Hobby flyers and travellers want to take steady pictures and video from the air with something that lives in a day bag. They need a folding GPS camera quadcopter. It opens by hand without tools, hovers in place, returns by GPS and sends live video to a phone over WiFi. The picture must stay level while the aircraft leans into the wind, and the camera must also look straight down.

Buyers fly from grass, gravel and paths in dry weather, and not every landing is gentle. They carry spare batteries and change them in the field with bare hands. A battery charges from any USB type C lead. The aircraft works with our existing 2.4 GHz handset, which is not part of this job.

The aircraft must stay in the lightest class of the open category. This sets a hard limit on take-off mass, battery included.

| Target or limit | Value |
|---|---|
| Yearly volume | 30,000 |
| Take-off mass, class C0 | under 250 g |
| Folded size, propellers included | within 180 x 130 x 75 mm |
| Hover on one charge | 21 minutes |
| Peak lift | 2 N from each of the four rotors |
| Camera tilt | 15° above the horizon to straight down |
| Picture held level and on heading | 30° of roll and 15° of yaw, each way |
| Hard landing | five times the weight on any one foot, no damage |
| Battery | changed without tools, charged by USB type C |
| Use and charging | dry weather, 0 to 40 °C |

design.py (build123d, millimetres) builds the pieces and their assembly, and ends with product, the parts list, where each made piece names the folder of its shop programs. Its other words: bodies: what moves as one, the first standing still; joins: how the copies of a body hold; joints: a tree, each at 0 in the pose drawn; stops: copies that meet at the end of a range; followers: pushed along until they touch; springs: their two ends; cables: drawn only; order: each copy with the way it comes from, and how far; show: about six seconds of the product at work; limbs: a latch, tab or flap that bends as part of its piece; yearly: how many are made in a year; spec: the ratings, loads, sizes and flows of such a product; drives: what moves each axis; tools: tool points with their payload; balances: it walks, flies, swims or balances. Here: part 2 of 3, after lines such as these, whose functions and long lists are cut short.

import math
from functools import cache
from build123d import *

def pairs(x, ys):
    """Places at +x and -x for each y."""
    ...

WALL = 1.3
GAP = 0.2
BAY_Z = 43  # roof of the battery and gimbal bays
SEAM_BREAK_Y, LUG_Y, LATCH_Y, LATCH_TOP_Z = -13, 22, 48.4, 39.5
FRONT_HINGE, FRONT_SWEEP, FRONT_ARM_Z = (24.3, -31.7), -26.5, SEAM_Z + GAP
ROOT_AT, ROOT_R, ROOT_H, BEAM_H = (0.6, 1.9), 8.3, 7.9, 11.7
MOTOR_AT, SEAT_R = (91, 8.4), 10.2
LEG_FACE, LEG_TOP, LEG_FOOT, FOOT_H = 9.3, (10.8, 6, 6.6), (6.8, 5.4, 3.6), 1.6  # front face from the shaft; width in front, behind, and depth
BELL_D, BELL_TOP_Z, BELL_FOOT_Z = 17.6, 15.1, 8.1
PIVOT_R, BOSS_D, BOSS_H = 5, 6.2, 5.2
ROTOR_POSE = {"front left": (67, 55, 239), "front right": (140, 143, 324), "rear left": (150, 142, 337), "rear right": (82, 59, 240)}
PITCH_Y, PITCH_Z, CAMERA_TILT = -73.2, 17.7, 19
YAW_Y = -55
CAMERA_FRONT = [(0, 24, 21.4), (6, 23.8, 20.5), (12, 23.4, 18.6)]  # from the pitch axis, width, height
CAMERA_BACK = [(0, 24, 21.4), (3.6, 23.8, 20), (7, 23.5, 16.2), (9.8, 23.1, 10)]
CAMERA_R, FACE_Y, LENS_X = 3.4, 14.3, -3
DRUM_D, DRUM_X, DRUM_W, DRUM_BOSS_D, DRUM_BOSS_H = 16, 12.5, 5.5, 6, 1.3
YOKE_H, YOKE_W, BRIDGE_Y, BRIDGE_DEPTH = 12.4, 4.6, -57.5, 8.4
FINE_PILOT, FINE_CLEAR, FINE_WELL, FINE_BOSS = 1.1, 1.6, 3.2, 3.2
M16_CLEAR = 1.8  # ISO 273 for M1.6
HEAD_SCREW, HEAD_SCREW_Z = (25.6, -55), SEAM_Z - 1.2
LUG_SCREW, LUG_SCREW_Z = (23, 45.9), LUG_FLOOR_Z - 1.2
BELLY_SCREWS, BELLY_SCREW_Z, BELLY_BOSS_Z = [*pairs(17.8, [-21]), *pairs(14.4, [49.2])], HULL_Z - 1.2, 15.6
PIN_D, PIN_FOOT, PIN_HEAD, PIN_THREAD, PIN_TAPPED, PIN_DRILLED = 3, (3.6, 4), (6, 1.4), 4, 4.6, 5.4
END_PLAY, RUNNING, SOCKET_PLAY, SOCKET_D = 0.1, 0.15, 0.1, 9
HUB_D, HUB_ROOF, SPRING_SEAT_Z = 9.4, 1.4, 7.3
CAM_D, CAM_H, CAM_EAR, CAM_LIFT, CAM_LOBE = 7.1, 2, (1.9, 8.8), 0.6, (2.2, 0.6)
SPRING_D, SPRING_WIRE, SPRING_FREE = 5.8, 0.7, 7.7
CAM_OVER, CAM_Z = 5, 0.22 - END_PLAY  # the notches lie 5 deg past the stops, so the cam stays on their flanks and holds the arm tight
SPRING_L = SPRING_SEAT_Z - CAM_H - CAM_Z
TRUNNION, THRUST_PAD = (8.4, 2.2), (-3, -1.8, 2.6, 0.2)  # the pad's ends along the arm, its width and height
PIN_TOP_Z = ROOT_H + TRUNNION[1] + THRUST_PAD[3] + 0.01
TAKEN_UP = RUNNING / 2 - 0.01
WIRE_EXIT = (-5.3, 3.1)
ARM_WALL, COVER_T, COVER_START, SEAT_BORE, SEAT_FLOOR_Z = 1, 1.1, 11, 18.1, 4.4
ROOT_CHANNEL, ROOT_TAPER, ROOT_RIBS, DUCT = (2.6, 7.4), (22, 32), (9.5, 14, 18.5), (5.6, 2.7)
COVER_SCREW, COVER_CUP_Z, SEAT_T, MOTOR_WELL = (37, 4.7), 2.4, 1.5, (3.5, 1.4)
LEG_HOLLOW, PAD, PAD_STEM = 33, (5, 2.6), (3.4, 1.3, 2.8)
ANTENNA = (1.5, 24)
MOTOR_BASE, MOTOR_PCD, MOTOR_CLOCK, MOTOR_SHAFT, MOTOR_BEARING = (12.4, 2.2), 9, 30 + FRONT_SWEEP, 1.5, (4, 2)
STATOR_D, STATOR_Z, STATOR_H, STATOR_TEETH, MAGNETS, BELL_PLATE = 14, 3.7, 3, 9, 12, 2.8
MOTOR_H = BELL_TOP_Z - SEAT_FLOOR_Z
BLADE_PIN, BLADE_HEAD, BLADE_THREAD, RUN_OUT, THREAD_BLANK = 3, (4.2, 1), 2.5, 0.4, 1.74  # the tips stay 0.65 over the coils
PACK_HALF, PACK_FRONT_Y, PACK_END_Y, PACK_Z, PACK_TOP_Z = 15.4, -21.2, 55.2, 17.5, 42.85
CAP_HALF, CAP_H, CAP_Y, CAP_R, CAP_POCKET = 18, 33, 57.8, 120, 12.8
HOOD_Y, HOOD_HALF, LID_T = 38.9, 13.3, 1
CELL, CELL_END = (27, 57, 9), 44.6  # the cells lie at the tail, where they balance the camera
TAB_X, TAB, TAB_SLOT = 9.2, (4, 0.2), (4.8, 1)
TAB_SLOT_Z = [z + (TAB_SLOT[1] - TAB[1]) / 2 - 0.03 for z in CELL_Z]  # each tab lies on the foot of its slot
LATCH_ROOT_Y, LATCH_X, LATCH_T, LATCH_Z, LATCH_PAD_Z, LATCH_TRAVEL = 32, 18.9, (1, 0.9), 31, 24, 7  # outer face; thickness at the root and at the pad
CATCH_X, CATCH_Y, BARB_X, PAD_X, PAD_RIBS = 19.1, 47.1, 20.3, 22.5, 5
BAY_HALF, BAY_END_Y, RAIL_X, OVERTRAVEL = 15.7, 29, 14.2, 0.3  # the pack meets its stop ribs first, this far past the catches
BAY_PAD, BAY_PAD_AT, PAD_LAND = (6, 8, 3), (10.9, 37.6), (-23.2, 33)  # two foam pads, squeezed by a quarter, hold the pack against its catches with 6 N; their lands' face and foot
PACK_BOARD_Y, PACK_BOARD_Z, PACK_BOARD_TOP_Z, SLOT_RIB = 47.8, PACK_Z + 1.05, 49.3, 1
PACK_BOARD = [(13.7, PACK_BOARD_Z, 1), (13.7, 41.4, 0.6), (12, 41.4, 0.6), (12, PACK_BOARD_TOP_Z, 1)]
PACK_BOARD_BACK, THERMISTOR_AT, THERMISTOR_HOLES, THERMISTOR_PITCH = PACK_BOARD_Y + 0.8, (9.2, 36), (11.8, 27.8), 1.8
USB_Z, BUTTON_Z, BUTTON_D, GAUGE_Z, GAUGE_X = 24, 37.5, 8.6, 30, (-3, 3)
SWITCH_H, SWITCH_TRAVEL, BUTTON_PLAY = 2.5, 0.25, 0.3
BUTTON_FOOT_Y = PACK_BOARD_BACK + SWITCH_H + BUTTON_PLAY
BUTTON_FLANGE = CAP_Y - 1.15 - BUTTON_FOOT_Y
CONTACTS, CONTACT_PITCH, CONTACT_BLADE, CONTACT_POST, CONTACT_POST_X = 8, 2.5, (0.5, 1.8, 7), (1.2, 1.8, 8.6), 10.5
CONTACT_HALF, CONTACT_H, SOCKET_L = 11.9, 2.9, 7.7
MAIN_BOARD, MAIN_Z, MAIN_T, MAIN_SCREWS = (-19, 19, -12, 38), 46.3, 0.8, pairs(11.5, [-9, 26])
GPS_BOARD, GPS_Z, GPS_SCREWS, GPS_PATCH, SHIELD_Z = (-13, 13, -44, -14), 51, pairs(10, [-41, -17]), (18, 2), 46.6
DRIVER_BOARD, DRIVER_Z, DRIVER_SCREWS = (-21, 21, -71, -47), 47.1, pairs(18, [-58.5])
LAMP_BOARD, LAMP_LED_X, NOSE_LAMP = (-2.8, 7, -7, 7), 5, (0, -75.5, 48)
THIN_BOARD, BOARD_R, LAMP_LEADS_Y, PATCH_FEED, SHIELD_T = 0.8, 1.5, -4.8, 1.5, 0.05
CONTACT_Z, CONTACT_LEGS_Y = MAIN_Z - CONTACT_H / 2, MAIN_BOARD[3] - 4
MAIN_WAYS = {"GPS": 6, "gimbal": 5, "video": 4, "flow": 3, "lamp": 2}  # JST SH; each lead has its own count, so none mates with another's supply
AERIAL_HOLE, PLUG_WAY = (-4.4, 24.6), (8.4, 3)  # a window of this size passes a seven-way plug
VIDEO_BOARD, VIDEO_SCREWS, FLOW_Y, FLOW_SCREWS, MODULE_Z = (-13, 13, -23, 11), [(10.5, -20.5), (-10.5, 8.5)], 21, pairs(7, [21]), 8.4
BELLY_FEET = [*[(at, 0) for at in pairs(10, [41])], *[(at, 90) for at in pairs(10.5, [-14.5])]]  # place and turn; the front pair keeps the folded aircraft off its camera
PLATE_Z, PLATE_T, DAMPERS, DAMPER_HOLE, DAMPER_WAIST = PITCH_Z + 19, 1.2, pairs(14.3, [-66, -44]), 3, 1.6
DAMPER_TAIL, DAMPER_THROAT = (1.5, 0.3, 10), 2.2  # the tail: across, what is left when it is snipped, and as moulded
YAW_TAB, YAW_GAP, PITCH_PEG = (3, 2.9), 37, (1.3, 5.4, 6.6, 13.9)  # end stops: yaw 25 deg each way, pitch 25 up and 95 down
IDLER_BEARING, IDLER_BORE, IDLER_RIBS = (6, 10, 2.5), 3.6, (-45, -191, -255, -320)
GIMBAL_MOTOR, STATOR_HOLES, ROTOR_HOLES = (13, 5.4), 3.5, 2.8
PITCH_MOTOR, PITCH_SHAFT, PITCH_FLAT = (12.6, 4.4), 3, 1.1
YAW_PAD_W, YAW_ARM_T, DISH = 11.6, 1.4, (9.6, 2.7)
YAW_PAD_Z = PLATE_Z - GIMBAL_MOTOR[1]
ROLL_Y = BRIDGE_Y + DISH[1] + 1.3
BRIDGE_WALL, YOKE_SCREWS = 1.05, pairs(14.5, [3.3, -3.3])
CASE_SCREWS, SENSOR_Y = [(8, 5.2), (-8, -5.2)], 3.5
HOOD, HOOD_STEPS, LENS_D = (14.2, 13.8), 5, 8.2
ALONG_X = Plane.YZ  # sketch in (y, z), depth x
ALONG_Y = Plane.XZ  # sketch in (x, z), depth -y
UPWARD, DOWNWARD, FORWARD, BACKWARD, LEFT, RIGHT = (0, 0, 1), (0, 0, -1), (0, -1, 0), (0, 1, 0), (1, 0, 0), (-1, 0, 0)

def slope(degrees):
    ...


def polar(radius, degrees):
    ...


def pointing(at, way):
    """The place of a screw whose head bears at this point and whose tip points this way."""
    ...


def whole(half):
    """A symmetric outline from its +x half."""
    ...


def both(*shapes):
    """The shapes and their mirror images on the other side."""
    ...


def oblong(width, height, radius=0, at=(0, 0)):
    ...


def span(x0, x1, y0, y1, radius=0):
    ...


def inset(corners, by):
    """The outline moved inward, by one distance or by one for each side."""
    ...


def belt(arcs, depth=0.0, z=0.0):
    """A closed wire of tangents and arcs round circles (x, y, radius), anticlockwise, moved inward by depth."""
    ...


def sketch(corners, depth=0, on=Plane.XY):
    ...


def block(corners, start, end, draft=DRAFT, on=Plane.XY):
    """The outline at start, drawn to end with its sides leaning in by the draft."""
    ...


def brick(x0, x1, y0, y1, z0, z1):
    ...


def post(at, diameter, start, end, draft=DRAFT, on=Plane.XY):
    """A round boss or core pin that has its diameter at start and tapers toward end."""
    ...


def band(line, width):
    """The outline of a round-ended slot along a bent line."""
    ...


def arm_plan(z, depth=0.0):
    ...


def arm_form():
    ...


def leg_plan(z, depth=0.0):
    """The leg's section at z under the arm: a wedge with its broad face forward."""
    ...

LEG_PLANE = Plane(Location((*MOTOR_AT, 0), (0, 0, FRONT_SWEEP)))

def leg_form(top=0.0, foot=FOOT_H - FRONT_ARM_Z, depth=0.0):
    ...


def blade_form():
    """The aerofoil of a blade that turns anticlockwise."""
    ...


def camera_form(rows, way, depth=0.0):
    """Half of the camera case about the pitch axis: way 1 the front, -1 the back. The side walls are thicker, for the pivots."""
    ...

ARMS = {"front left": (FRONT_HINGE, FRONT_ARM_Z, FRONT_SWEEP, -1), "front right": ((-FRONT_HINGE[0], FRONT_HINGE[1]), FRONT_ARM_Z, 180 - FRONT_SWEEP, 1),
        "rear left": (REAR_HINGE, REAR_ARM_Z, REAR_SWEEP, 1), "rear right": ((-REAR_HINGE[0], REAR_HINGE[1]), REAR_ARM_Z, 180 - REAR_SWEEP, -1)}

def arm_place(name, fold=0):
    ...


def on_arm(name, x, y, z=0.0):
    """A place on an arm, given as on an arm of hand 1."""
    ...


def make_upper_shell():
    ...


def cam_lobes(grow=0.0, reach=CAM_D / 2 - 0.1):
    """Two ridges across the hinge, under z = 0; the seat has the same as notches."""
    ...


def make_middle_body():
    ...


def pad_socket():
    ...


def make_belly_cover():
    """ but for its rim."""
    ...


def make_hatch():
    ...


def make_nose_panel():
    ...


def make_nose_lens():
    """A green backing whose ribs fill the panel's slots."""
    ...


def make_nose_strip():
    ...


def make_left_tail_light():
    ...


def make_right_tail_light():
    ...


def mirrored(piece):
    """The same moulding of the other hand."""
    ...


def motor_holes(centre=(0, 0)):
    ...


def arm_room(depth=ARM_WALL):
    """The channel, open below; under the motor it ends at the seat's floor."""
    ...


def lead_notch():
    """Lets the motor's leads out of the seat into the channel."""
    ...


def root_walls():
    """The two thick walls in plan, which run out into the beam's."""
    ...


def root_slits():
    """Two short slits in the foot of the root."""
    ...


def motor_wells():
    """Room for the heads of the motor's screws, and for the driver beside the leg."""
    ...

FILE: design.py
def hub_rooms():
    """Bore and keyways for the cam with their lead-ins, the spring's pocket, and the pin's bearing."""
    centre, bore, top = (2 * TAKEN_UP, 0), CAM_D + RUNNING, ROOT_H + TRUNNION[1]
    half, run = CAM_EAR[0] / 2 + 0.1, CAM_H + 0.8
    keyway = [(centre[0] + x, z) for x, z in whole([(half + 0.7, -0.5), (half, 0.5), (half, run)])]
    section = [(0, -0.5), (bore / 2 + 0.5, -0.5), (bore / 2, 0.3), (bore / 2, run), (bore / 2 - 0.05, ROOT_H - HUB_ROOF), (SPRING_D / 2 + 0.2, ROOT_H - HUB_ROOF + 0.4),
               (SPRING_D / 2 + 0.2, SPRING_SEAT_Z), (0, SPRING_SEAT_Z)]
    return [Pos(centre) * Solid.revolve(sketch(section, on=Plane.XZ), 360, Axis.Z), block(keyway, -CAM_EAR[1] / 2 - 0.1, CAM_EAR[1] / 2 + 0.1, 0, ALONG_Y),
            post((-TAKEN_UP, 0), PIN_D + RUNNING, 0, top + 1, 0), post((-TAKEN_UP, 0), PIN_D + RUNNING + 0.8, SPRING_SEAT_Z - 0.1, SPRING_SEAT_Z + 0.5, 45)]


@cache
def make_arm_b():
    """For the front right and the rear left. Its inside is."""
    with BuildPart() as fittings:
        extrude(sketch(oblong(HUB_D, HUB_D + 1.6, 4.5), 0), ROOT_H - 0.5, taper=-0.6)
        # thick walls and cross ribs carry the root; the ribs' notches and the cover grip the leads
        add([block(wall, 0, BEAM_H, -0.6) for wall in root_walls()])
        add([block(oblong(1.4, 11, at=(x, 3)), COVER_T, BEAM_H, -0.6) - brick(x - 2, x + 2, DUCT[0], ROOT_CHANNEL[1], 0, DUCT[1]) for x in ROOT_RIBS])
        x, y = COVER_SCREW
        add(block(span(x - FINE_BOSS / 2, x + FINE_BOSS / 2, y - 6, y + FINE_BOSS / 2, 1.5), COVER_CUP_Z, BEAM_H, -0.6))
        add(arm_room(ARM_WALL / 2), mode=Mode.INTERSECT)
    with BuildPart() as arm:
        add(arm_form())
        add(arm_room(), mode=Mode.SUBTRACT)
        add(fittings.part)
        # the trunnion is the arm's upper bearing, 9 from the cam; its pad meets the screw's head
        start, end, width, high = THRUST_PAD
        add(post((0, 0), TRUNNION[0], ROOT_H - 0.1, ROOT_H + TRUNNION[1], 15))
        add(block(span(start, end, -width / 2, width / 2, 0.3), ROOT_H, ROOT_H + TRUNNION[1] + high, 0))
        for room in hub_rooms():
            add(room, mode=Mode.SUBTRACT)
        # the wires' way out
        with BuildSketch(Plane.XY.offset(ROOT_H - ARM_WALL - 0.2)):
            with Locations(WIRE_EXIT):
                SlotOverall(3.6, 2.1, rotation=60)
        extrude(amount=2, mode=Mode.SUBTRACT)
        # motor seat
        add(post(MOTOR_AT, SEAT_BORE, ROOT_H + 0.1, SEAT_FLOOR_Z, 1), mode=Mode.SUBTRACT)
        with BuildSketch(Plane.XY.offset(SEAT_FLOOR_Z + 0.5)):
            with Locations(motor_holes(MOTOR_AT)):
                Circle(M16_CLEAR / 2)
            with Locations(MOTOR_AT):
                Circle(2.1)
        extrude(amount=-SEAT_T - 1, mode=Mode.SUBTRACT)
        add([lead_notch(), *root_slits()], mode=Mode.SUBTRACT)
        add(post(COVER_SCREW, FINE_PILOT, 0, COVER_CUP_Z + 6, 0), mode=Mode.SUBTRACT)
    return arm.part


@cache
def make_arm_a():
    return mirrored(make_arm_b())


@cache
def make_arm_cover_b():
    """Closes the channel from below. The motor's screws clamp its three posts to the seat."""
    with BuildPart() as cover:
        extrude(Face(arm_plan(0, ARM_WALL + 0.15)), COVER_T, dir=(0, 0, 1))
        split(bisect_by=Plane.YZ.offset(COVER_START), keep=Keep.TOP)
        add([block(inset(wall, -0.15), -1, 2, 0) for wall in root_walls()], mode=Mode.SUBTRACT)
        add([post(COVER_SCREW, 5, COVER_T, COVER_CUP_Z, 0), *[post(at, 5.4, COVER_T, SEAT_FLOOR_Z - SEAT_T, 0) for at in motor_holes(MOTOR_AT)]])
        with Locations(Pos(*COVER_SCREW) * Rot(180, 0, 0)):
            CounterBoreHole(FINE_CLEAR / 2, 1.5, COVER_CUP_Z - 1.1, COVER_CUP_Z)
        add([*motor_wells(), *[post(at, M16_CLEAR, 0, SEAT_FLOOR_Z, 0) for at in motor_holes(MOTOR_AT)]], mode=Mode.SUBTRACT)
    return cover.part


@cache
def make_arm_cover_a():
    return mirrored(make_arm_cover_b())


def pad_place():
    corners = leg_plan(FOOT_H - FRONT_ARM_Z)
    return LEG_PLANE.location * Pos(0, (corners[0][1] + corners[1][1]) / 2, FOOT_H - FRONT_ARM_Z)


@cache
def make_leg_b():
    """The front arm's cover with its leg, hollow for the antenna."""
    with BuildPart() as leg:
        add(make_arm_cover_b())
        add(leg_form())
        add([leg_form(SEAT_FLOOR_Z, -LEG_HOLLOW, 1.3), *motor_wells()], mode=Mode.SUBTRACT)
        with Locations(pad_place()):
            add(pad_socket(), mode=Mode.SUBTRACT)
    return leg.part


@cache
def make_leg_a():
    return mirrored(make_leg_b())


@cache
def make_foot_pad():
    with BuildPart() as pad:
        extrude(sketch(oblong(*PAD, 0.7)), -FOOT_H, taper=3)
        fillet(pad.faces().sort_by(Axis.Z)[0].edges(), 0.3)
        extrude(sketch(oblong(PAD_STEM[0] - 0.1, PAD_STEM[1] - 0.1, 0.4)), PAD_STEM[2] - 0.2)
    return pad.part


@cache
def make_hinge_cam():
    with BuildPart() as cam:
        with BuildSketch():
            Circle(CAM_D / 2)
            RectangleRounded(*CAM_EAR, 0.3)
            Circle((PIN_D + RUNNING) / 2, mode=Mode.SUBTRACT)
        extrude(amount=CAM_H)
        add(cam_lobes())
    return cam.part


@cache
def make_hinge_spring():
    with BuildPart() as spring:
        with BuildSketch():
            Circle(SPRING_D / 2)
            Circle(SPRING_D / 2 - SPRING_WIRE, mode=Mode.SUBTRACT)
        extrude(amount=SPRING_L)
    return spring.part


def cross_recess(size):
    """Corners of a cross for a Phillips 0 driver."""
    a, b = size / 2, size / 8
    return [(x * c - y * s, x * s + y * c) for c, s in ((1, 0), (0, 1), (-1, 0), (0, -1)) for x, y in ((a, -b), (a, b), (b, b))]


def pin_profile():
    """Half section of the hinge pin, with the top of its knurled foot on z = 0."""
    r, foot, deep, top = PIN_D / 2, PIN_FOOT[0] / 2, PIN_FOOT[1], END_PLAY + PIN_TOP_Z
    return [(0, -deep), (foot - 0.3, -deep), (foot, 0.4 - deep), (foot, -0.15), (r, 0), (r, top - 0.3), (r - 0.15, top), (0, top)]


@cache
def make_hinge_pin():
    """Tapped M2 for the hinge screw."""
    top = END_PLAY + PIN_TOP_Z
    with BuildPart() as pin:
        revolve(sketch(pin_profile(), on=Plane.XZ), Axis.Z)
        add([post((0, 0), 2, top, top - PIN_TAPPED, 0), post((0, 0), 1.6, top, top - PIN_DRILLED, 0)], mode=Mode.SUBTRACT)
    return pin.part


def blade_screw_profile(thread_d=2):
    """Half section of the shoulder screw M2, with the shoulder on z = 0. The thread runs out under a cone, with no groove."""
    r, high, shank, blank = BLADE_HEAD[0] / 2, BLADE_HEAD[1], BLADE_PIN / 2, THREAD_BLANK / 2
    thread = [(thread_d / 2, -RUN_OUT), (blank, -RUN_OUT)] if thread_d > THREAD_BLANK else []
    return [(0, -BLADE_THREAD), (thread_d / 2 - 0.2, -BLADE_THREAD), (thread_d / 2, 0.2 - BLADE_THREAD), *thread, (blank, blank - 1), (1, 0), (shank, 0), (shank, BOSS_H - high),
            (r, BOSS_H - high), (r, BOSS_H - high / 4), (r - high / 4, BOSS_H), (0, BOSS_H)]


@cache
def make_blade_screw():
    with BuildPart() as screw:
        revolve(sketch(blade_screw_profile(), on=Plane.XZ), Axis.Z)
        extrude(sketch(cross_recess(2.2), BOSS_H), 0.9, dir=(0, 0, -1), mode=Mode.SUBTRACT)
    return screw.part


@cache
def make_blade_b():
    """Turns anticlockwise, seen from above."""
    with BuildPart() as blade:
        add(blade_form())
        add(post((0, 0), BOSS_D, 3.6, 0.05))
        add(post((0, 0), BOSS_D, 3.6, BOSS_H + 0.1))
        with Locations((0, 0, BOSS_H + 0.1)):
            CounterBoreHole((BLADE_PIN + GAP) / 2, BLADE_HEAD[0] / 2 + 0.15, BLADE_HEAD[1] + 0.3)
    return blade.part


@cache
def make_blade_a():
    return mirrored(make_blade_b())


# ---------------------------------------------------------------- gimbal and camera


@cache
def make_gimbal_plate():
    (x, front), rear = DAMPERS[0], DAMPERS[2][1]
    ears = [(x, front, 4), (x + 10, YAW_Y, -7.5), (x, rear, 4), (-x, rear, 4), (-x - 10, YAW_Y, -7.5), (-x, front, 4)]
    with BuildPart() as plate:
        extrude(Face(belt(ears, 0, PLATE_Z)), PLATE_T, dir=(0, 0, 1))
        # two rings shield the yaw motor
        for outer, foot in ((23, PLATE_Z - 2), (16.4, PLATE_Z - 4)):
            add(post((0, YAW_Y), outer, PLATE_Z, foot, 2))
            add(post((0, YAW_Y), outer - 2.6, PLATE_Z, foot, -2), mode=Mode.SUBTRACT)
        # the ends of a gap in the inner ring stop the yaw arm's tab
        add(block([(0, YAW_Y), *[(x, YAW_Y + y) for x, y in whole([polar(9, 90 - YAW_GAP), polar(9, 78)])]], PLATE_Z - 5, PLATE_Z, 0), mode=Mode.SUBTRACT)
        # the dampers' necks are pushed sideways into keyholes
        with Locations([(*at, PLATE_Z + PLATE_T) for at in DAMPERS]):
            Hole(DAMPER_HOLE / 2)
        throat = [(x + along, across) for across, along in whole([(DAMPER_THROAT / 2, 0), (DAMPER_THROAT / 2, 2.6), (DAMPER_THROAT / 2 + 1, 4.4)])]
        add(both(*[Pos(0, y) * block(throat, PLATE_Z - 1, PLATE_Z + 2, 0) for y in (front, rear)]), mode=Mode.SUBTRACT)
        with Locations([(side * STATOR_HOLES, YAW_Y, PLATE_Z + PLATE_T) for side in (1, -1)]):
            Hole(M16_CLEAR / 2)
        add(block(oblong(*PLUG_WAY, 0.4, (0, YAW_Y + 7.6)), PLATE_Z - 0.1, PLATE_Z + 2, 0), mode=Mode.SUBTRACT)
    return plate.part


@cache
def make_damper(tail=DAMPER_TAIL[1]):
    """Shore 30 A. The knob is pulled through the deck by a tail, which is then snipped; the waist tunes the gimbal to 50 Hz, under the rotors' 120."""
    free, neck, r = BAY_Z - PLATE_Z - PLATE_T, DAMPER_HOLE / 2, DAMPER_TAIL[0] / 2
    collar = [(DAMPER_WAIST / 2, -1.3, 0.5), (2.9, -0.9, 0.4), (2.9, 0), (neck, 0)]
    flange = [(neck, PLATE_T), (2.6, PLATE_T), (2.6, PLATE_T + 1, 0.4), (0, PLATE_T + 1)]
    knob = [(neck, WALL), (2.1, WALL), (2.1, WALL + 0.3), (r, WALL + 1.4), (r, WALL + 1.4 + tail), (0, WALL + 1.4 + tail)]
    foot, head = [(x, -z, *rest) for x, z, *rest in collar + flange], [(x, free + z, *rest) for x, z, *rest in collar + knob]
    with BuildPart() as damper:
        revolve(sketch(foot[::-1] + head, on=Plane.XZ), Axis.Z)
    return damper.part


def yaw_pad():
    """The yaw motor's seat: flat on top, and tapering toward the front below and at the sides."""
    back, half, front = ROLL_Y + GIMBAL_MOTOR[1] + 0.5, YAW_PAD_W / 2, YAW_Y - YAW_PAD_W / 2
    lean = (back - front) * slope(0.6)
    plan = [(-half, back), (lean - half, front, half - 0.4), (half - lean, front, half - 0.4), (half, back)]
    side = [(back, YAW_PAD_Z), (front, YAW_PAD_Z), (front, YAW_PAD_Z - YAW_ARM_T + lean / 2), (back - 1.3, YAW_PAD_Z - YAW_ARM_T - lean / 2), (back - 0.5, YAW_PAD_Z - YAW_ARM_T - 0.9), (back, YAW_PAD_Z - YAW_ARM_T - 0.9)]
    return block(plan, YAW_PAD_Z - 3, YAW_PAD_Z + 1, 0) & block(side, -10, 10, 0, ALONG_X)


def yaw_arm_casting():
    back, half = ROLL_Y + GIMBAL_MOTOR[1], YAW_PAD_W / 2
    with BuildPart() as arm:
        leg = [(-half, YAW_PAD_Z), (-half, PITCH_Z - half, half - 0.1), (half, PITCH_Z - half, half - 0.1), (half, YAW_PAD_Z)]
        extrude(sketch(leg, -back, ALONG_Y), YAW_ARM_T, dir=(0, 1, 0))
        add(yaw_pad())
        add(block(oblong(YAW_TAB[0], YAW_ARM_T, at=(0, back + YAW_ARM_T / 2)), YAW_PAD_Z, YAW_PAD_Z + YAW_TAB[1], 0))
        add(block(band([(0, PITCH_Z - 4.2), (0, PITCH_Z - 8)], 2), -back + 1, -back - 3, 0, ALONG_Y), mode=Mode.SUBTRACT)  # the motor's lead is laid into this notch
    return arm.part


def yaw_arm_holes():
    """Where each screw hole starts, and its way."""
    return [*[((0, YAW_Y + side * ROTOR_HOLES, YAW_PAD_Z), DOWNWARD) for side in (1, -1)], *[((x, ROLL_Y + GIMBAL_MOTOR[1] + YAW_ARM_T, z), FORWARD) for x, z in pairs(STATOR_HOLES, [PITCH_Z])]]


@cache
def make_yaw_arm():
    """Hangs from the yaw motor and carries the roll motor; die-cast, so that the head nods far above the stabiliser's band. Its seat's edges stop the roll."""
    with BuildPart() as arm:
        add(yaw_arm_casting())
        with Locations([pointing(at, way) for at, way in yaw_arm_holes()]):
            Hole(M16_CLEAR / 2, YAW_ARM_T + 0.5)
    return arm.part

def bridge_plan(y, depth=0.0):
    """The bridge from behind: a bar that swells round the roll motor."""
    x, z, r = DRUM_X + YOKE_W - 2, YOKE_H / 2 - 2, 2
    half = [(8.9, -YOKE_H / 2 - 4, -4), (x, -z, r), (x, z, r), (8.9, YOKE_H / 2 + 4, -4), (0, 0, 8.4)]
    plan = belt([*half, *[(-a, -b, c) for a, b, c in half]], depth - (y - BRIDGE_Y) * slope(1))
    return Plane((0, y, PITCH_Z), x_dir=(1, 0, 0), z_dir=(0, -1, 0)).location * plan


def bridge_form(depth=0.0):
    return Solid.make_loft([bridge_plan(y, depth) for y in (BRIDGE_Y + depth, BRIDGE_Y + BRIDGE_DEPTH + depth)], ruled=True)


@cache
def make_yoke_bridge():
    centre = (0, PITCH_Z)
    with BuildPart() as bridge:
        add(bridge_form())
        add(bridge_form(BRIDGE_WALL), mode=Mode.SUBTRACT)
        # a dish carries the roll motor and sinks its screws
        add(post(centre, DISH[0] + 2.2, -BRIDGE_Y - 1, -ROLL_Y, 1, ALONG_Y))
        add(post(centre, DISH[0], -BRIDGE_Y, -BRIDGE_Y - DISH[1], 1, ALONG_Y), mode=Mode.SUBTRACT)
        with BuildSketch(ALONG_Y.offset(-BRIDGE_Y)):
            with Locations(centre):
                with Locations((ROTOR_HOLES, 0), (-ROTOR_HOLES, 0)):
                    Circle(M16_CLEAR / 2)
                with Locations(YOKE_SCREWS):
                    Circle(FINE_CLEAR / 2)
                with Locations(pairs(DISH[0] / 2 + 2 + PLUG_WAY[0] / 2, [0])):
                    RectangleRounded(*PLUG_WAY, 0.4)
        extrude(amount=-5, mode=Mode.SUBTRACT)
    return bridge.part


def yoke_arm_form(depth=0.0):
    """Drum and arm about the pitch axis, on the +x side, open toward the camera."""
    drum = post((0, 0), DRUM_D - 2 * depth, DRUM_X - depth, DRUM_X + DRUM_W - depth, 1.5, ALONG_X)
    arm = block(span(0, BRIDGE_Y - PITCH_Y - 4.6 * depth, depth - YOKE_H / 2, YOKE_H / 2 - depth), DRUM_X - depth, DRUM_X + YOKE_W - depth, 1.5, ALONG_X)
    return drum.fuse(arm)


def yoke_arm():
    """What the left and right yoke arms have in common."""
    length, face = BRIDGE_Y - PITCH_Y, DRUM_X + DRUM_W
    with BuildPart() as arm:
        add(yoke_arm_form())
        chamfer(arm.faces().sort_by(Axis.X)[-1].edges(), 0.5)
        add(brick(DRUM_X, DRUM_X + 3.6, length - 1, length, -YOKE_H / 2 + 0.4, YOKE_H / 2 - 0.4))
        add(post((0, 0), DRUM_BOSS_D, face, face + DRUM_BOSS_H, 4, ALONG_X))
        fillet(arm.faces().sort_by(Axis.X)[-1].edges(), 0.4)
        add(yoke_arm_form(1), mode=Mode.SUBTRACT)
        # cable way and pilot holes in the end
        add(brick(DRUM_X - 1, DRUM_X + 2.6, length - 6, length + 1, -1.2, 1.2), mode=Mode.SUBTRACT)
        add([post(at, FINE_PILOT, -length - 1, -length + 5, 0, ALONG_Y) for at in YOKE_SCREWS[::2]], mode=Mode.SUBTRACT)
    return arm.part


@cache
def make_motor_yoke_arm():
    floor, top = DRUM_X + DRUM_W - 1, DRUM_X + DRUM_W + DRUM_BOSS_H
    with BuildPart() as arm:
        add(yoke_arm())
        add([post((0, side * STATOR_HOLES), 1.4, floor + 0.2, floor - 1, 0, ALONG_X) for side in (1, -1)])  # pegs clock the stator
        with Locations(Plane.YZ.offset(top)):
            CounterBoreHole(0.75, 1.05, 0.8, 3)
    return arm.part


@cache
def make_idler_yoke_arm():
    floor = DRUM_X + DRUM_W - 1
    with BuildPart() as arm:
        add(yoke_arm())
        # four ribs seat the bearing against a step; two of them stop the camera's peg
        for angle in IDLER_RIBS:
            add(block(span(IDLER_BEARING[1] / 2 - 0.6, DRUM_D / 2 - 0.6, -0.65, 0.65), DRUM_X, floor + 0.2, -0.6, ALONG_X).rotate(Axis.X, angle))
        add([post((0, 0), IDLER_BEARING[1] + 0.06, DRUM_X - 1, DRUM_X + IDLER_BEARING[2], 0, ALONG_X), post((0, 0), IDLER_BEARING[1] + 0.8, DRUM_X - 0.1, DRUM_X + 0.5, 45, ALONG_X)], mode=Mode.SUBTRACT)
    return arm.part


def pivot_seats(reach=16):
    """The seat in which the pitch motor's flatted shaft is bonded, and the trunnion's bore."""
    shaft = post((0, 0), PITCH_SHAFT + 0.1, 9, reach, 0, ALONG_X) & brick(0, 50, -PITCH_FLAT - 0.05, 5, -5, 5)
    return [shaft, post((0, 0), IDLER_BORE, -9, -reach, 0, ALONG_X)]


def half_trunnion(way):
    """Each half of the case has half of the hollow pivot, so the cables are laid in on the axis and tilting only twists them."""
    r, end = IDLER_BEARING[0] / 2 - 0.02, DRUM_X + IDLER_BEARING[2] - 0.2
    section = [(-11, 0), (-11, r + 0.5), (-DRUM_X, r + 0.5), (-DRUM_X, r), (0.3 - end, r), (-end, r - 0.3), (-end, 0)]
    return Solid.revolve(sketch(section, on=Plane.XZ), 360, Axis.X) & brick(-20, 0, *sorted((0, -5 * way)), -5, 5)


@cache
def make_camera_front():
    with BuildPart() as front:
        add(camera_form(CAMERA_FRONT, 1))
        add(camera_form(CAMERA_FRONT, 1, 1), mode=Mode.SUBTRACT)
        add(half_trunnion(1))
        add(pivot_seats(), mode=Mode.SUBTRACT)
    return front.part


@cache
def make_camera_back():
    _, width, height = CAMERA_BACK[0]
    with BuildPart() as back:
        add(camera_form(CAMERA_BACK, -1))
        add(camera_form(CAMERA_BACK, -1, 1).cut(*[post(at, FINE_WELL + 2, 0, -12, -1, ALONG_Y) for at in CASE_SCREWS]), mode=Mode.SUBTRACT)
        thick, low, high, reach = PITCH_PEG
        add([half_trunnion(-1), brick(-reach, -11, 0, thick, low, high)])
        # posts press the sensor board onto the bezel; tongues locate the front
        add([post(at, FINE_BOSS + 0.6, -0.5, SENSOR_Y - 1, 1, ALONG_Y) for at in CASE_SCREWS])
        add([brick(-4, 4, -1, 1.5, z - 0.5, z + 0.5) for z in (height / 2 - 1.7, 1.7 - height / 2)])
        add([brick(-4, 4, 0, 6, z - 1, z + 1) & camera_form(CAMERA_BACK, -1, 0.5) for z in (height / 2 - 1.2, 1.2 - height / 2)])
        add([post(at, FINE_WELL, -1.2, -12, -1, ALONG_Y) for at in CASE_SCREWS], mode=Mode.SUBTRACT)
        add([post(at, FINE_CLEAR, -2, 4, 0, ALONG_Y) for at in CASE_SCREWS], mode=Mode.SUBTRACT)
        add(pivot_seats(), mode=Mode.SUBTRACT)
    return back.part


@cache
def make_camera_bezel():
    seam, width, height = CAMERA_FRONT[-1]
    with BuildPart() as bezel:
        extrude(sketch(oblong(width, height, CAMERA_R), seam, ALONG_Y), FACE_Y - seam, taper=10)
        fillet(bezel.faces().sort_by(Axis.Y)[0].edges(), 0.8)
        extrude(sketch(oblong(width - 3.8, height - 2.2, CAMERA_R - 1), seam, ALONG_Y), -1.3)
        add(block(span(5.3, 8.8, -5, 3, 1), seam - 1.5, seam + 0.6, 0, ALONG_Y), mode=Mode.SUBTRACT)
        add([post(at, FINE_BOSS, SENSOR_Y, seam - 1, -0.6, ALONG_Y) for at in CASE_SCREWS])
        add([post(at, FINE_PILOT, 0, SENSOR_Y + 5, 0, ALONG_Y) for at in CASE_SCREWS], mode=Mode.SUBTRACT)
        # the stepped lens hood
        for step in range(HOOD_STEPS):
            extrude(sketch(inset(oblong(*HOOD, 2.2, (LENS_X, 0)), 0.42 * step), FACE_Y, ALONG_Y), -0.46 * (step + 1), mode=Mode.SUBTRACT)
        add(post((LENS_X, 0), LENS_D + 0.2, 8, FACE_Y, 0, ALONG_Y), mode=Mode.SUBTRACT)
    return bezel.part


# ---------------------------------------------------------------- battery


def tray_form(depth=0.0):
    """The tray narrows upward outside and widens upward inside."""
    plan = [(PACK_HALF, PACK_FRONT_Y, 1.5), (PACK_HALF, PACK_END_Y), (-PACK_HALF, PACK_END_Y), (-PACK_HALF, PACK_FRONT_Y, 1.5)]
    if depth:
        return block(inset(plan, [depth, -3, depth, depth]), PACK_Z + 1, PACK_TOP_Z + 2, -0.55)
    return block(plan, PACK_Z, PACK_TOP_Z - LID_T, 0.55)


def latch_plans():
    """The springy arm with its barb, and the ribbed pad at its end, on the +x side."""
    out, y, (root, tip), barb = LATCH_X, LATCH_ROOT_Y, LATCH_T, CATCH_Y - 0.14
    x, first, last = out - tip, LATCH_Y + OVERTRAVEL + 0.3, PACK_END_Y - 0.4
    arm = [(PACK_HALF - 0.8, y), (out, y, 2.6), (out, 41.5), (BARB_X, barb - 0.8), (BARB_X, barb), (out, barb), (out, first + 0.8), (x, first + 0.8),
           (out - root, y + root + 0.2, 1.6), (PACK_HALF - 0.8, y + root + 0.2)]
    pitch, face = (last - first - 0.7) / (PAD_RIBS - 1), PAD_X - 0.6
    ribs = [p for k in range(PAD_RIBS) for a in [first + k * pitch] for p in ((face, a - 0.1), (PAD_X, a), (PAD_X, a + 0.7), (face, a + 0.8))][1:-1]
    pad = [(out - 1.5, first), *ribs, (face - 1.2, last), (face - 1.2, first + 1.3), (out - 1.5, first + 1.3)]  # its inner end meets the tray before the arm bends too far
    return arm, pad


@cache
def make_battery_tray():
    arm, pad = latch_plans()
    with BuildPart() as tray:
        add(tray_form())
        add(tray_form(1.4), mode=Mode.SUBTRACT)
        # two ribs stop the cells in a crash
        front = CELL_END - CELL[1] - 0.4
        add(both(block(span(PACK_HALF - 5, PACK_HALF - 0.6, front - WALL, front), PACK_Z + 0.5, PACK_Z + 1.7 * CELL[2], 0.55)))
        # the board drops into a slot at each side
        for y in (PACK_BOARD_Y - SLOT_RIB - 0.15, PACK_BOARD_BACK + 0.15):
            add(both(block(span(PACK_BOARD[0][0] - 0.8, PACK_HALF - 0.8, y, y + SLOT_RIB), USB_Z + 4, PACK_Z + 0.5, -0.55)))
        add(both(block(arm, LATCH_Z, LATCH_TOP_Z - 0.5, 0.55)))
        add(both(block(pad, LATCH_Z, LATCH_TOP_Z - 0.5, 0.55), block(pad, LATCH_Z, LATCH_PAD_Z, 0.55)))
    return tray.part


def socket_window():
    return block(span(-CONTACT_HALF, CONTACT_HALF, HOOD_Y - 0.3, HOOD_Y + 3), PACK_TOP_Z - 3, CONTACT_Z + 1.7, 1)


@cache
def make_battery_lid():
    """. Its hood covers the board and the contact socket."""
    rim, half, end, top = PACK_TOP_Z - LID_T, PACK_HALF - 0.25, PACK_END_Y - 0.1, PACK_Z + CAP_H
    with BuildPart() as lid:
        extrude(sketch([(half, PACK_FRONT_Y + 0.25, 1.3), (half, end), (-half, end), (-half, PACK_FRONT_Y + 0.25, 1.3)], rim), LID_T)
        chamfer(lid.faces().sort_by(Axis.Z)[-1].edges().filter_by_position(Axis.Y, PACK_FRONT_Y, end - 1), 0.5)
        add(block(whole([(HOOD_HALF, HOOD_Y, 1.3), (HOOD_HALF, end)]), PACK_TOP_Z, top))
        extrude(sketch(span(-half + 1.2, half - 1.2, PACK_FRONT_Y + 1.5, HOOD_Y - 3), rim), -0.7)
        extrude(sketch(span(-half + 2.2, half - 2.2, PACK_FRONT_Y + 2.5, HOOD_Y - 4), rim), -0.7, mode=Mode.SUBTRACT)
        add([block(span(0.9 - HOOD_HALF, HOOD_HALF - 0.9, HOOD_Y + 0.9, 60), rim - 1, top - 1), socket_window()], mode=Mode.SUBTRACT)
        # two ribs hold the board's top edge against the push of the contacts
        add([block(span(-8, 8, y, y + SLOT_RIB), top - 0.8, top - 2.4, 3) for y in (PACK_BOARD_Y - SLOT_RIB - 0.02, PACK_BOARD_BACK + 0.02)])
    return lid.part


def cap_curve(depth=0.0):
    return post((0, CAP_Y - CAP_R), 2 * (CAP_R - depth), 0, 60, 0).rotate(Axis((0, CAP_Y - CAP_R, 0), (0, 0, 1)), -90)


@cache
def make_battery_cap():
    middle = PACK_Z + CAP_H / 2
    with BuildPart() as cap:
        extrude(sketch(oblong(2 * CAP_HALF, CAP_H, 2, (0, middle)), -PACK_END_Y, ALONG_Y), -3)
        add(cap_curve(), mode=Mode.INTERSECT)
        add(block(oblong(2 * CAP_POCKET, CAP_H - 2.4, 1, (0, middle)), -50, -60, 0, ALONG_Y) & cap_curve(1), mode=Mode.SUBTRACT)
        # tongues locate it in the tray for welding
        extrude([sketch(oblong(1.1, 19, at=(side * (CAP_POCKET + 0.55), PACK_Z + 12.5)), -PACK_END_Y, ALONG_Y) for side in (1, -1)], 1.6, dir=FORWARD)
        # a collar guides the button's flange
        add(post((0, BUTTON_Z), BUTTON_D + 4, 3.2 - CAP_Y, 0.5 - CAP_Y, -1, ALONG_Y) & cap_curve(0.6))
        add(post((0, BUTTON_Z), BUTTON_D + 1.9, 4 - CAP_Y, 1.12 - CAP_Y, 0, ALONG_Y), mode=Mode.SUBTRACT)
        # openings for the USB type C socket, the button and two lamps
        with BuildSketch(ALONG_Y.offset(-PACK_END_Y)):
            with Locations((0, USB_Z)):
                RectangleRounded(9.6, 4.9, 1.2)
            with Locations((0, BUTTON_Z)):
                Circle(BUTTON_D / 2 + 0.15)
            with Locations([(x, GAUGE_Z) for x in GAUGE_X]):
                Circle(0.7)
        extrude(amount=-4, mode=Mode.SUBTRACT)
    return cap.part


@cache
def make_power_button():
    """Along z from the switch's plunger: stem, flange and the face that shows at the tail."""
    flange, face, r = BUTTON_FLANGE, CAP_Y + 0.7 - BUTTON_FOOT_Y, BUTTON_D / 2
    with BuildPart() as button:
        revolve(sketch([(0, 0), (1.1, 0), (1.2, flange + 0.6), (r - 1.1, flange + 0.6), (r - 1, flange - 1), (r + 0.8, flange - 1), (r + 0.8, flange), (r, flange), (r, face, 0.4), (0, face)], on=Plane.XZ), Axis.Z)
    return button.part


@cache
def make_bay_pad():
    with BuildPart() as pad:
        extrude(sketch(oblong(*BAY_PAD[:2], 1)), BAY_PAD[2])
    return pad.part


# ---------------------------------------------------------------- boards, bare


def bare_board(size, thickness, holes):
    with BuildPart() as board:
        extrude(sketch(span(*size, BOARD_R)), thickness)
        with Locations([(*at, thickness) for at in holes]):
            Hole(FINE_CLEAR / 2)
    return board.part


@cache
def make_main_board():
    return bare_board(MAIN_BOARD, MAIN_T, MAIN_SCREWS)


@cache
def make_gps_board():
    return bare_board(GPS_BOARD, THIN_BOARD, GPS_SCREWS)


@cache
def make_gimbal_board():
    return bare_board(DRIVER_BOARD, THIN_BOARD, DRIVER_SCREWS)


@cache
def make_lamp_board():
    return bare_board(LAMP_BOARD, THIN_BOARD, [(0, 0)])


@cache
def make_battery_board():
    """Stands upright: its y is the height over the floor, its top faces the cells."""
    with BuildPart() as board:
        with BuildSketch():
            add(sketch(whole(PACK_BOARD)))
            with Locations(pairs(TAB_X, TAB_SLOT_Z)):
                SlotOverall(*TAB_SLOT, mode=Mode.SUBTRACT)
        extrude(amount=THIN_BOARD)
    return board.part


@cache
def make_gps_shield():
    with BuildPart() as shield:
        extrude(sketch(inset(span(*GPS_BOARD, 2), -0.4)), SHIELD_T)
        with Locations([(*at, SHIELD_T) for at in GPS_SCREWS]):
            Hole(FINE_BOSS / 2 + 0.15)
    return shield.part


# ---------------------------------------------------------------- bought parts

UP = (Align.CENTER, Align.CENTER, Align.MIN)
DOWN = (Align.CENTER, Align.CENTER, Align.MAX)


def pan_screw(thread, length, head, high, point, tip):
    r = head / 2
    with BuildPart() as screw:
        revolve(sketch([(0, -length), (tip / 2, -length), (thread / 2, point - length), (thread / 2, 0), (r, 0), (r, 0.52 * high), (0.66 * r, high), (0, high)], on=Plane.XZ), Axis.Z)
        extrude(sketch(cross_recess(0.55 * head), high), 0.6 * high, dir=(0, 0, -1), mode=Mode.SUBTRACT)
    return screw.part


@cache
def make_tapping_screw(thread, length):
    head, high = {1.4: (2.7, 1.16), 1.7: (3.2, 1.41)}[thread]
    return pan_screw(thread, length, head, high, 0.8 * thread, 0.3)


@cache
def make_machine_screw(length):
    """ISO 7045 M1.6."""
    return pan_screw(1.6, length, 3.2, 1.3, 0.19, 1.2)


@cache
def make_drum_screw():
    """Spectacle screw M1.4 x 3.5."""
    with BuildPart() as screw:
        Cylinder(1, 0.8, align=UP)
        fillet(screw.edges().group_by(Axis.Z)[-1], 0.28)
        with Locations((0, 0, 0.8)):
            Box(4, 0.35, 0.8, mode=Mode.SUBTRACT)
        Cylinder(0.7, 3.5, align=DOWN)
    return screw.part


def ring(outer, inner, high, foot=0.0):
    with BuildPart() as tube:
        with BuildSketch(Plane.XY.offset(foot)):
            Circle(outer / 2)
            if inner:
                Circle(inner / 2, mode=Mode.SUBTRACT)
        extrude(amount=high)
    return tube.part


def make_hinge_screw():
    """Wafer-head screw M2 x 4."""
    with BuildPart() as screw:
        Cylinder(PIN_HEAD[0] / 2, PIN_HEAD[1], align=UP)
        chamfer(screw.edges().group_by(Axis.Z)[-1], 0.2)
        Cylinder(1, PIN_THREAD, align=DOWN)
        extrude(sketch(cross_recess(2.2), PIN_HEAD[1]), 0.9, dir=(0, 0, -1), mode=Mode.SUBTRACT)
    return screw.part


BEARING_Z = (0.5, STATOR_Z + STATOR_H - MOTOR_BEARING[1])


def make_motor_base():
    with BuildPart() as base:
        Cylinder(MOTOR_BASE[0] / 2, MOTOR_BASE[1], align=UP)
        Cylinder(2.6, STATOR_Z + STATOR_H, align=UP)
        Cylinder(1.6, 2 * MOTOR_H, mode=Mode.SUBTRACT)
        for start, end in ((0, BEARING_Z[0] + MOTOR_BEARING[1]), (BEARING_Z[1], MOTOR_H)):
            add(post((0, 0), MOTOR_BEARING[0], start, end, 0), mode=Mode.SUBTRACT)
        with Locations([(*at, MOTOR_BASE[1]) for at in motor_holes()]):
            Hole(0.8, MOTOR_BASE[1])
    return base.part


def make_motor_bearing():
    return ring(MOTOR_BEARING[0], MOTOR_SHAFT + 0.04, MOTOR_BEARING[1])


def stator_section():
    with BuildSketch(Plane.XY.offset(STATOR_Z)) as section:
        Circle(STATOR_D / 2)
        Circle(STATOR_D / 2 - 0.6, mode=Mode.SUBTRACT)
        with PolarLocations(STATOR_D / 2, STATOR_TEETH, 180 / STATOR_TEETH):
            Rectangle(2, 1, mode=Mode.SUBTRACT)
        with PolarLocations(4.8, STATOR_TEETH):
            Rectangle(3.6, 1.1)
        Circle(3.3)
        Circle(2.6, mode=Mode.SUBTRACT)
    return section.sketch


def make_motor_stator():
    with BuildPart() as stator:
        extrude(stator_section(), STATOR_H)
    return stator.part


def make_motor_winding():
    """Nine coils and the ring of wire that links them."""
    with BuildPart() as winding:
        with PolarLocations(0, STATOR_TEETH):
            add(block(oblong(2.5, STATOR_H + 1.7, 1, (0, STATOR_Z + STATOR_H / 2)), 3.6, 6.1, 0, ALONG_X))
        add(ring(9.6, 8.4, 0.6, STATOR_Z - 1.2))
        extrude(stator_section(), STATOR_H, mode=Mode.SUBTRACT)
    return winding.part


def make_motor_bell():
    foot, under = BELL_FOOT_Z - SEAT_FLOOR_Z, MOTOR_H - BELL_PLATE
    with BuildPart() as bell:
        add(ring(BELL_D, 0, MOTOR_H - foot, foot))
        fillet(bell.edges().group_by(Axis.Z)[-1], 0.6)
        Cylinder(BELL_D / 2 - 0.5, under, align=UP, mode=Mode.SUBTRACT)
        with BuildSketch(Plane.XY.offset(MOTOR_H)):
            with Locations([Rot(0, 0, a) for a in (58, 122, 238, 302)]):
                add(sketch([(2, 0, 1), (7.4, -3, 1.2), (7.4, 3, 1.2)]))
        extrude(amount=-BELL_PLATE, mode=Mode.SUBTRACT)
        with Locations([(side * PIVOT_R, 0, MOTOR_H) for side in (1, -1)]):
            Hole(1, BELL_PLATE)
        add([ring(2.4, MOTOR_SHAFT, 0.2, MOTOR_H - 0.2), ring(BELL_D - 1.4, BELL_D - 2, 0.2, MOTOR_H - 0.2)], mode=Mode.SUBTRACT)
        # shaft, thrust collar and clip
        add([ring(MOTOR_SHAFT, 0, under + 0.3, -0.3), ring(2.4, 0, under - STATOR_Z - STATOR_H - 0.05, STATOR_Z + STATOR_H + 0.05), ring(2.6, 0, 0.3, BEARING_Z[0] - 0.35)])
    return bell.part


def make_motor_magnets():
    with BuildPart() as magnets:
        add(ring(BELL_D - 1, STATOR_D + 0.4, STATOR_H + 0.2, STATOR_Z))
        with PolarLocations(STATOR_D / 2, MAGNETS):
            Box(2, 0.6, 2 * MOTOR_H, mode=Mode.SUBTRACT)
    return magnets.part


def gimbal_stator(size, base):
    with BuildPart() as stator:
        Cylinder(size[0] / 2, base, align=UP)
        Cylinder(size[0] / 2 - 1.6, size[1] - base - 0.5, align=UP)
    return stator.part


def gimbal_rotor(size, base):
    with BuildPart() as rotor:
        add(ring(size[0], 0, size[1] - base - 0.2, base + 0.2))
        Cylinder(size[0] / 2 - 1.5, size[1] - base - 0.4, align=UP, mode=Mode.SUBTRACT)
    return rotor.part


def make_gimbal_stator():
    with BuildPart() as stator:
        add(gimbal_stator(GIMBAL_MOTOR, 1.7))
        add([post(at, 1.6, 0, 2.6, 0) for at in pairs(STATOR_HOLES, [0])], mode=Mode.SUBTRACT)
    return stator.part


def make_gimbal_rotor():
    with BuildPart() as rotor:
        add(gimbal_rotor(GIMBAL_MOTOR, 1.7))
        with Locations([(*at, GIMBAL_MOTOR[1]) for at in pairs(ROTOR_HOLES, [0])]):
            Hole(0.8, 2.2)
    return rotor.part


def make_pitch_stator():
    with BuildPart() as stator:
        add(gimbal_stator(PITCH_MOTOR, 1))
        add([post((0, 0), 1.4, 0, 2.6, 0), *[post((0, side * STATOR_HOLES), 1.5, 0, 1.3, 0) for side in (1, -1)]], mode=Mode.SUBTRACT)
    return stator.part


def make_pitch_rotor():
    with BuildPart() as rotor:
        add(gimbal_rotor(PITCH_MOTOR, 1))
        add(ring(5, 0, 0.55, PITCH_MOTOR[1]))
        add(ring(PITCH_SHAFT, 0, 3, PITCH_MOTOR[1]) & brick(-PITCH_FLAT, 5, -5, 5, 0, 20))
    return rotor.part


def make_idler_outer_ring():
    """Ball bearing MR106."""
    _, outside, width = IDLER_BEARING
    with BuildPart() as outer:
        add(ring(outside, outside - 1.8, width))
        chamfer(outer.edges().filter_by(GeomType.CIRCLE).sort_by(SortBy.RADIUS)[-2:], 0.15)
    return outer.part


def make_idler_inner_ring():
    bore, _, width = IDLER_BEARING
    return ring(bore + 1.8, bore, width)


def make_camera_module():
    """Sensor board, holder and M8 lens, which looks along z from the pitch axis."""
    with BuildPart() as module:
        extrude(sketch(oblong(19.6, 14.6, 1.5), SENSOR_Y - 1), 1)
        add([post(at, FINE_CLEAR, 0, 5, 0) for at in CASE_SCREWS], mode=Mode.SUBTRACT)
        add([post((LENS_X, 0), 9.6, SENSOR_Y, SENSOR_Y + 4.5, 0), post((LENS_X, 0), LENS_D, SENSOR_Y, FACE_Y - 1.7, 0)])
        add(post((LENS_X, 0), LENS_D - 1.2, FACE_Y - 1.7, FACE_Y - 2.3, 70), mode=Mode.SUBTRACT)
        with Locations((LENS_X, 0, FACE_Y - 4.4)):
            Sphere(2.5)
        add(brick(-7, 1, 3, 6, SENSOR_Y - 2.5, SENSOR_Y - 1))
    return module.part


def make_video_module():
    x0, x1, y0, y1 = VIDEO_BOARD
    with BuildPart() as module:
        add(bare_board(VIDEO_BOARD, 1, VIDEO_SCREWS))
        add([brick(-8, 8, y0 + 7, y1 - 6, 1, 2.6), brick(-6, 4, y0 + 0.5, y0 + 4, 1, 3.6), brick(0, 8, y1 - 4, y1 - 0.5, 1, 3.6)])
        add([post((side * 10.8, y0 + 8), 2, 1, 2.3, 0) for side in (1, -1)])
    return module.part


def make_heat_spreader():
    _, _, y0, y1 = VIDEO_BOARD
    with BuildPart() as spreader:
        add(brick(-9, 9, y0 + 6, y1 - 5, 2.6, 3.2))
        with Locations((0, (y0 + y1 + 1) / 2, 3.2)):
            with GridLocations(3.48, 1, 6, 1):
                Box(0.6, y1 - y0 - 11, 2.6, align=UP)
    return spreader.part


def make_flow_sensor():
    half = MAIN_WAYS["flow"] / 2 + 1  # of its JST SH socket
    with BuildPart() as sensor:
        add(bare_board((-9.5, 9.5, FLOW_Y - 5.5, FLOW_Y + 5.5), 1, FLOW_SCREWS))
        add([brick(-3.5, 3.5, FLOW_Y - 3.5, FLOW_Y + 3.5, -2.2, 0), post((0, FLOW_Y), 5.4, 0, -4.4, 0), brick(-half, half, FLOW_Y - 5, FLOW_Y - 2, 1, 3.6)])
    return sensor.part


def make_antenna():
    return ring(ANTENNA[0], 0, ANTENNA[1])


def make_aerial():
    """A quarter wave at 2.4 GHz."""
    with BuildPart() as aerial:
        with BuildLine(ALONG_X):
            FilletPolyline((0, 0), (0, 11), (-21, 11), radius=2)
        with BuildSketch():
            Circle(0.25)
        sweep()
    return aerial.part


def make_gps_patch():
    with BuildPart() as patch:
        extrude(sketch(oblong(GPS_PATCH[0], GPS_PATCH[0], 2)), GPS_PATCH[1])
        with Locations((0, PATCH_FEED, GPS_PATCH[1])):
            Cylinder(1, 0.4, align=UP)
    return patch.part


def make_cell():
    """Its two tabs pass the board's slots and are soldered on the far side."""
    reach = CELL[1] / 2 + PACK_BOARD_BACK - CELL_END + 0.8
    with BuildPart() as cell:
        Box(*CELL)
        fillet(cell.edges().filter_by(Axis.Y), 1.5)
        add(both(brick(TAB_X - TAB[0] / 2, TAB_X + TAB[0] / 2, 0, reach, -TAB[1] / 2, TAB[1] / 2)))
    return cell.part


def make_thermistor():
    with BuildPart() as thermistor:
        Box(3.6, 10, 0.6, align=UP)
    return thermistor.part


def contact_places():
    return [((k - (CONTACTS - 1) / 2) * CONTACT_PITCH, CONTACT_Z) for k in range(CONTACTS)]


def make_contact_pins():
    """The plug, under the main board's rear edge: blades between two pointed guide posts."""
    end, (thick, high, length), (wide, tall, reach) = MAIN_BOARD[3], CONTACT_BLADE, CONTACT_POST
    with BuildPart() as plug:
        add(brick(-CONTACT_HALF, CONTACT_HALF, CONTACT_LEGS_Y - 1, end, MAIN_Z - CONTACT_H, MAIN_Z))
        add([block(oblong(thick, high, at=at), -end, -end - length, 0, ALONG_Y) for at in contact_places()])
        guide = oblong(wide, tall, at=(CONTACT_POST_X, CONTACT_Z))
        add(both(block(guide, -end, 1.2 - end - reach, 0, ALONG_Y), block(guide, 1.2 - end - reach, -end - reach, 20, ALONG_Y)))
    return plug.part


def make_contact_socket():
    """A sprung fork lies behind each slot, not drawn."""
    face, half = PACK_BOARD_Y - SOCKET_L, CONTACT_H / 2 + 0.25
    with BuildPart() as socket:
        add(brick(-CONTACT_HALF, CONTACT_HALF, face, PACK_BOARD_Y, CONTACT_Z - half, CONTACT_Z + half))
        for size, places in ((CONTACT_BLADE, contact_places()), (CONTACT_POST, pairs(CONTACT_POST_X, [CONTACT_Z]))):
            slots = [oblong(size[0] + 0.06, size[1] + 0.1, at=at) for at in places]
            add([block(slot, -face, -MAIN_BOARD[3] - size[2] - 0.7, 0, ALONG_Y) for slot in slots], mode=Mode.SUBTRACT)
            add([block(inset(slot, -0.35), -face, -face - 0.7, 28, ALONG_Y) for slot in slots], mode=Mode.SUBTRACT)
    return socket.part


def make_tact_switch():
    with BuildPart() as switch:
        Box(4.2, 3.2, SWITCH_H - 0.8, align=UP)
        add(ring(2.3, 0, 2, 0.8 - SWITCH_TRAVEL), mode=Mode.SUBTRACT)
    return switch.part


def make_switch_plunger():
    return ring(2.2, 0, SWITCH_H - 0.8, 0.8)


# ---------------------------------------------------------------- places


UNDER = Rot(180, 0, 0)
GIMBAL = Pos(0, PITCH_Y, PITCH_Z)
CAMERA = GIMBAL * Rot(-CAMERA_TILT, 0, 0)
YAW_MOTOR = Pos(0, YAW_Y, PLATE_Z) * UNDER
ROLL_MOTOR = Plane((0, ROLL_Y + GIMBAL_MOTOR[1], PITCH_Z), x_dir=LEFT, z_dir=FORWARD).location
IN_DRUM = Plane((DRUM_X + DRUM_W - 1, 0, 0), x_dir=BACKWARD, z_dir=RIGHT).location
IDLER = Plane((-DRUM_X, 0, 0), z_dir=RIGHT).location
PACK_BOARD_PLACE = Plane((0, PACK_BOARD_BACK, 0), x_dir=LEFT, z_dir=FORWARD).location
LAMP = Pos(NOSE_LAMP) * Rot(0, 0, -90)
ON_LAND = Pos(0, *PAD_LAND) * Rot(-0.6, 0, 0)
FRONT_ARMS = list(ARMS)[:2]


def motor_place(name):
    return on_arm(name, *MOTOR_AT, SEAT_FLOOR_Z) * Rot(0, 0, (ARMS[name][3] - 1) * MOTOR_CLOCK)


def bell_place(name):
    return Pos(motor_place(name).position) * Rot(0, 0, ROTOR_POSE[name][0])


def blade_place(name, k):
    pose = ROTOR_POSE[name]
    return bell_place(name) * Rot(0, 0, 180 * k) * Pos(PIVOT_R, 0, MOTOR_H) * Rot(0, 0, pose[1 + k] - pose[0] - 180 * k)


def on_leg(name, place):
    """A place on the leg of either hand."""
    return on_arm(name, *place.position) * Rot(0, 0, ARMS[name][3] * FRONT_SWEEP)


ANTENNA_PLACE = LEG_PLANE.location * Pos(0, LEG_FACE - 2.6, -LEG_HOLLOW)

if __name__ == "__main__":
    fine, short_screw, pad = make_tapping_screw(1.4, 4), make_machine_screw(3), make_foot_pad()
    motor_base, stator, winding, bearing, bell, magnets = make_motor_base(), make_motor_stator(), make_motor_winding(), make_motor_bearing(), make_motor_bell(), make_motor_magnets()
    assembly = Compound(children=[
        Location() * make_middle_body(),  # Middle body-1
        Location() * make_upper_shell(),  # Upper shell-1

        Location() * make_belly_cover(),  # Belly cover-1
        Location() * make_hatch(),  # Hatch-1
        Location() * make_nose_panel(),  # Nose panel-1
        Location() * make_nose_lens(),  # Nose lens-1
        Location() * make_nose_strip(),  # Nose strip-1
        Location() * make_left_tail_light(),  # Left tail light-1
        Location() * make_right_tail_light(),  # Right tail light-1
        *[pointing((x, y, HEAD_SCREW_Z), UPWARD) * make_tapping_screw(1.7, 6) for x, y in pairs(HEAD_SCREW[0], HEAD_SCREW[1:])],  # Head screw
        *[pointing((x, y, LUG_SCREW_Z), UPWARD) * make_tapping_screw(1.7, 14) for x, y in pairs(LUG_SCREW[0], LUG_SCREW[1:])],  # Lug screw
        *[pointing((x, y, BELLY_SCREW_Z), UPWARD) * make_tapping_screw(1.7, 5) for x, y in BELLY_SCREWS],  # Belly screw
        *[arm_place(name) * make_arm_a() for name in ("front left", "rear right")],  # Arm A
        *[arm_place(name) * make_arm_b() for name in ("front right", "rear left")],  # Arm B
        arm_place("front left") * make_leg_a(),  # Leg A-1
        arm_place("front right") * make_leg_b(),  # Leg B-1
        arm_place("rear right") * make_arm_cover_a(),  # Arm cover A-1
        arm_place("rear left") * make_arm_cover_b(),  # Arm cover B-1
        *[on_arm(name, *COVER_SCREW, COVER_CUP_Z - 1.1) * UNDER * make_tapping_screw(1.4, 5) for name in ARMS],  # Cover screw
        *[place * pad for place in [*[on_leg(name, pad_place()) for name in FRONT_ARMS], *[Location((*at, FOOT_H), turn) for at, turn in BELLY_FEET]]],  # Foot pad
        *[on_leg(name, ANTENNA_PLACE) * make_antenna() for name in FRONT_ARMS],  # Antenna
        *[arm_place(name) * Pos(0, 0, -END_PLAY) * make_hinge_pin() for name in ARMS],  # Hinge pin
        *[arm_place(name) * Pos(TAKEN_UP, 0, CAM_Z) * make_hinge_cam() for name in ARMS],  # Hinge cam
        *[arm_place(name) * Pos(0, 0, CAM_Z + CAM_H) * make_hinge_spring() for name in ARMS],  # Hinge spring
        *[arm_place(name) * Pos(0, 0, PIN_TOP_Z) * make_hinge_screw() for name in ARMS],  # Hinge screw
        *[motor_place(name) * motor_base for name in ARMS],  # Motor base
        *[motor_place(name) * stator for name in ARMS],  # Motor stator
        *[motor_place(name) * winding for name in ARMS],  # Motor winding
        *[motor_place(name) * Pos(0, 0, z) * bearing for name in ARMS for z in BEARING_Z],  # Motor bearing
        *[bell_place(name) * bell for name in ARMS],  # Motor bell
        *[bell_place(name) * magnets for name in ARMS],  # Motor magnets
        *[motor_place(name) * Pos(*at, MOTOR_WELL[1] - SEAT_FLOOR_Z) * UNDER * make_machine_screw(5) for name in ARMS for at in motor_holes()],  # Motor screw
        *[blade_place(name, k) * make_blade_a() for name in ("front left", "rear right") for k in (0, 1)],  # Blade A
        *[blade_place(name, k) * make_blade_b() for name in ("front right", "rear left") for k in (0, 1)],  # Blade B
        *[blade_place(name, k) * make_blade_screw() for name in ARMS for k in (0, 1)],  # Blade screw
        Location() * make_gimbal_plate(),  # Gimbal plate-1
        *[Pos(*at, PLATE_Z + PLATE_T) * make_damper() for at in DAMPERS],  # Damper
        *[place * make_gimbal_stator() for place in (YAW_MOTOR, ROLL_MOTOR)],  # Gimbal stator
        *[place * make_gimbal_rotor() for place in (YAW_MOTOR * Rot(0, 0, 90), ROLL_MOTOR)],  # Gimbal rotor
        *[place * Pos(side * STATOR_HOLES, 0, -under) * UNDER * short_screw for place, under in ((YAW_MOTOR, PLATE_T), (ROLL_MOTOR, YAW_ARM_T)) for side in (1, -1)],  # Stator screw
        *[place * Pos(side * ROTOR_HOLES, 0, GIMBAL_MOTOR[1] + over) * short_screw for place, over in ((YAW_MOTOR * Rot(0, 0, 90), YAW_ARM_T), (ROLL_MOTOR, 1.3)) for side in (1, -1)],  # Rotor screw
        Location() * make_yaw_arm(),  # Yaw arm-1
        Location() * make_yoke_bridge(),  # Yoke bridge-1
        GIMBAL * make_motor_yoke_arm(),  # Motor yoke arm-1
        GIMBAL * Rot(0, 180, 0) * make_idler_yoke_arm(),  # Idler yoke arm-1
        *[pointing((x, BRIDGE_Y + BRIDGE_WALL, PITCH_Z + z), FORWARD) * make_tapping_screw(1.4, 5) for x, z in YOKE_SCREWS],  # Yoke screw
        GIMBAL * IN_DRUM * make_pitch_stator(),  # Pitch stator-1
        CAMERA * IN_DRUM * make_pitch_rotor(),  # Pitch rotor-1
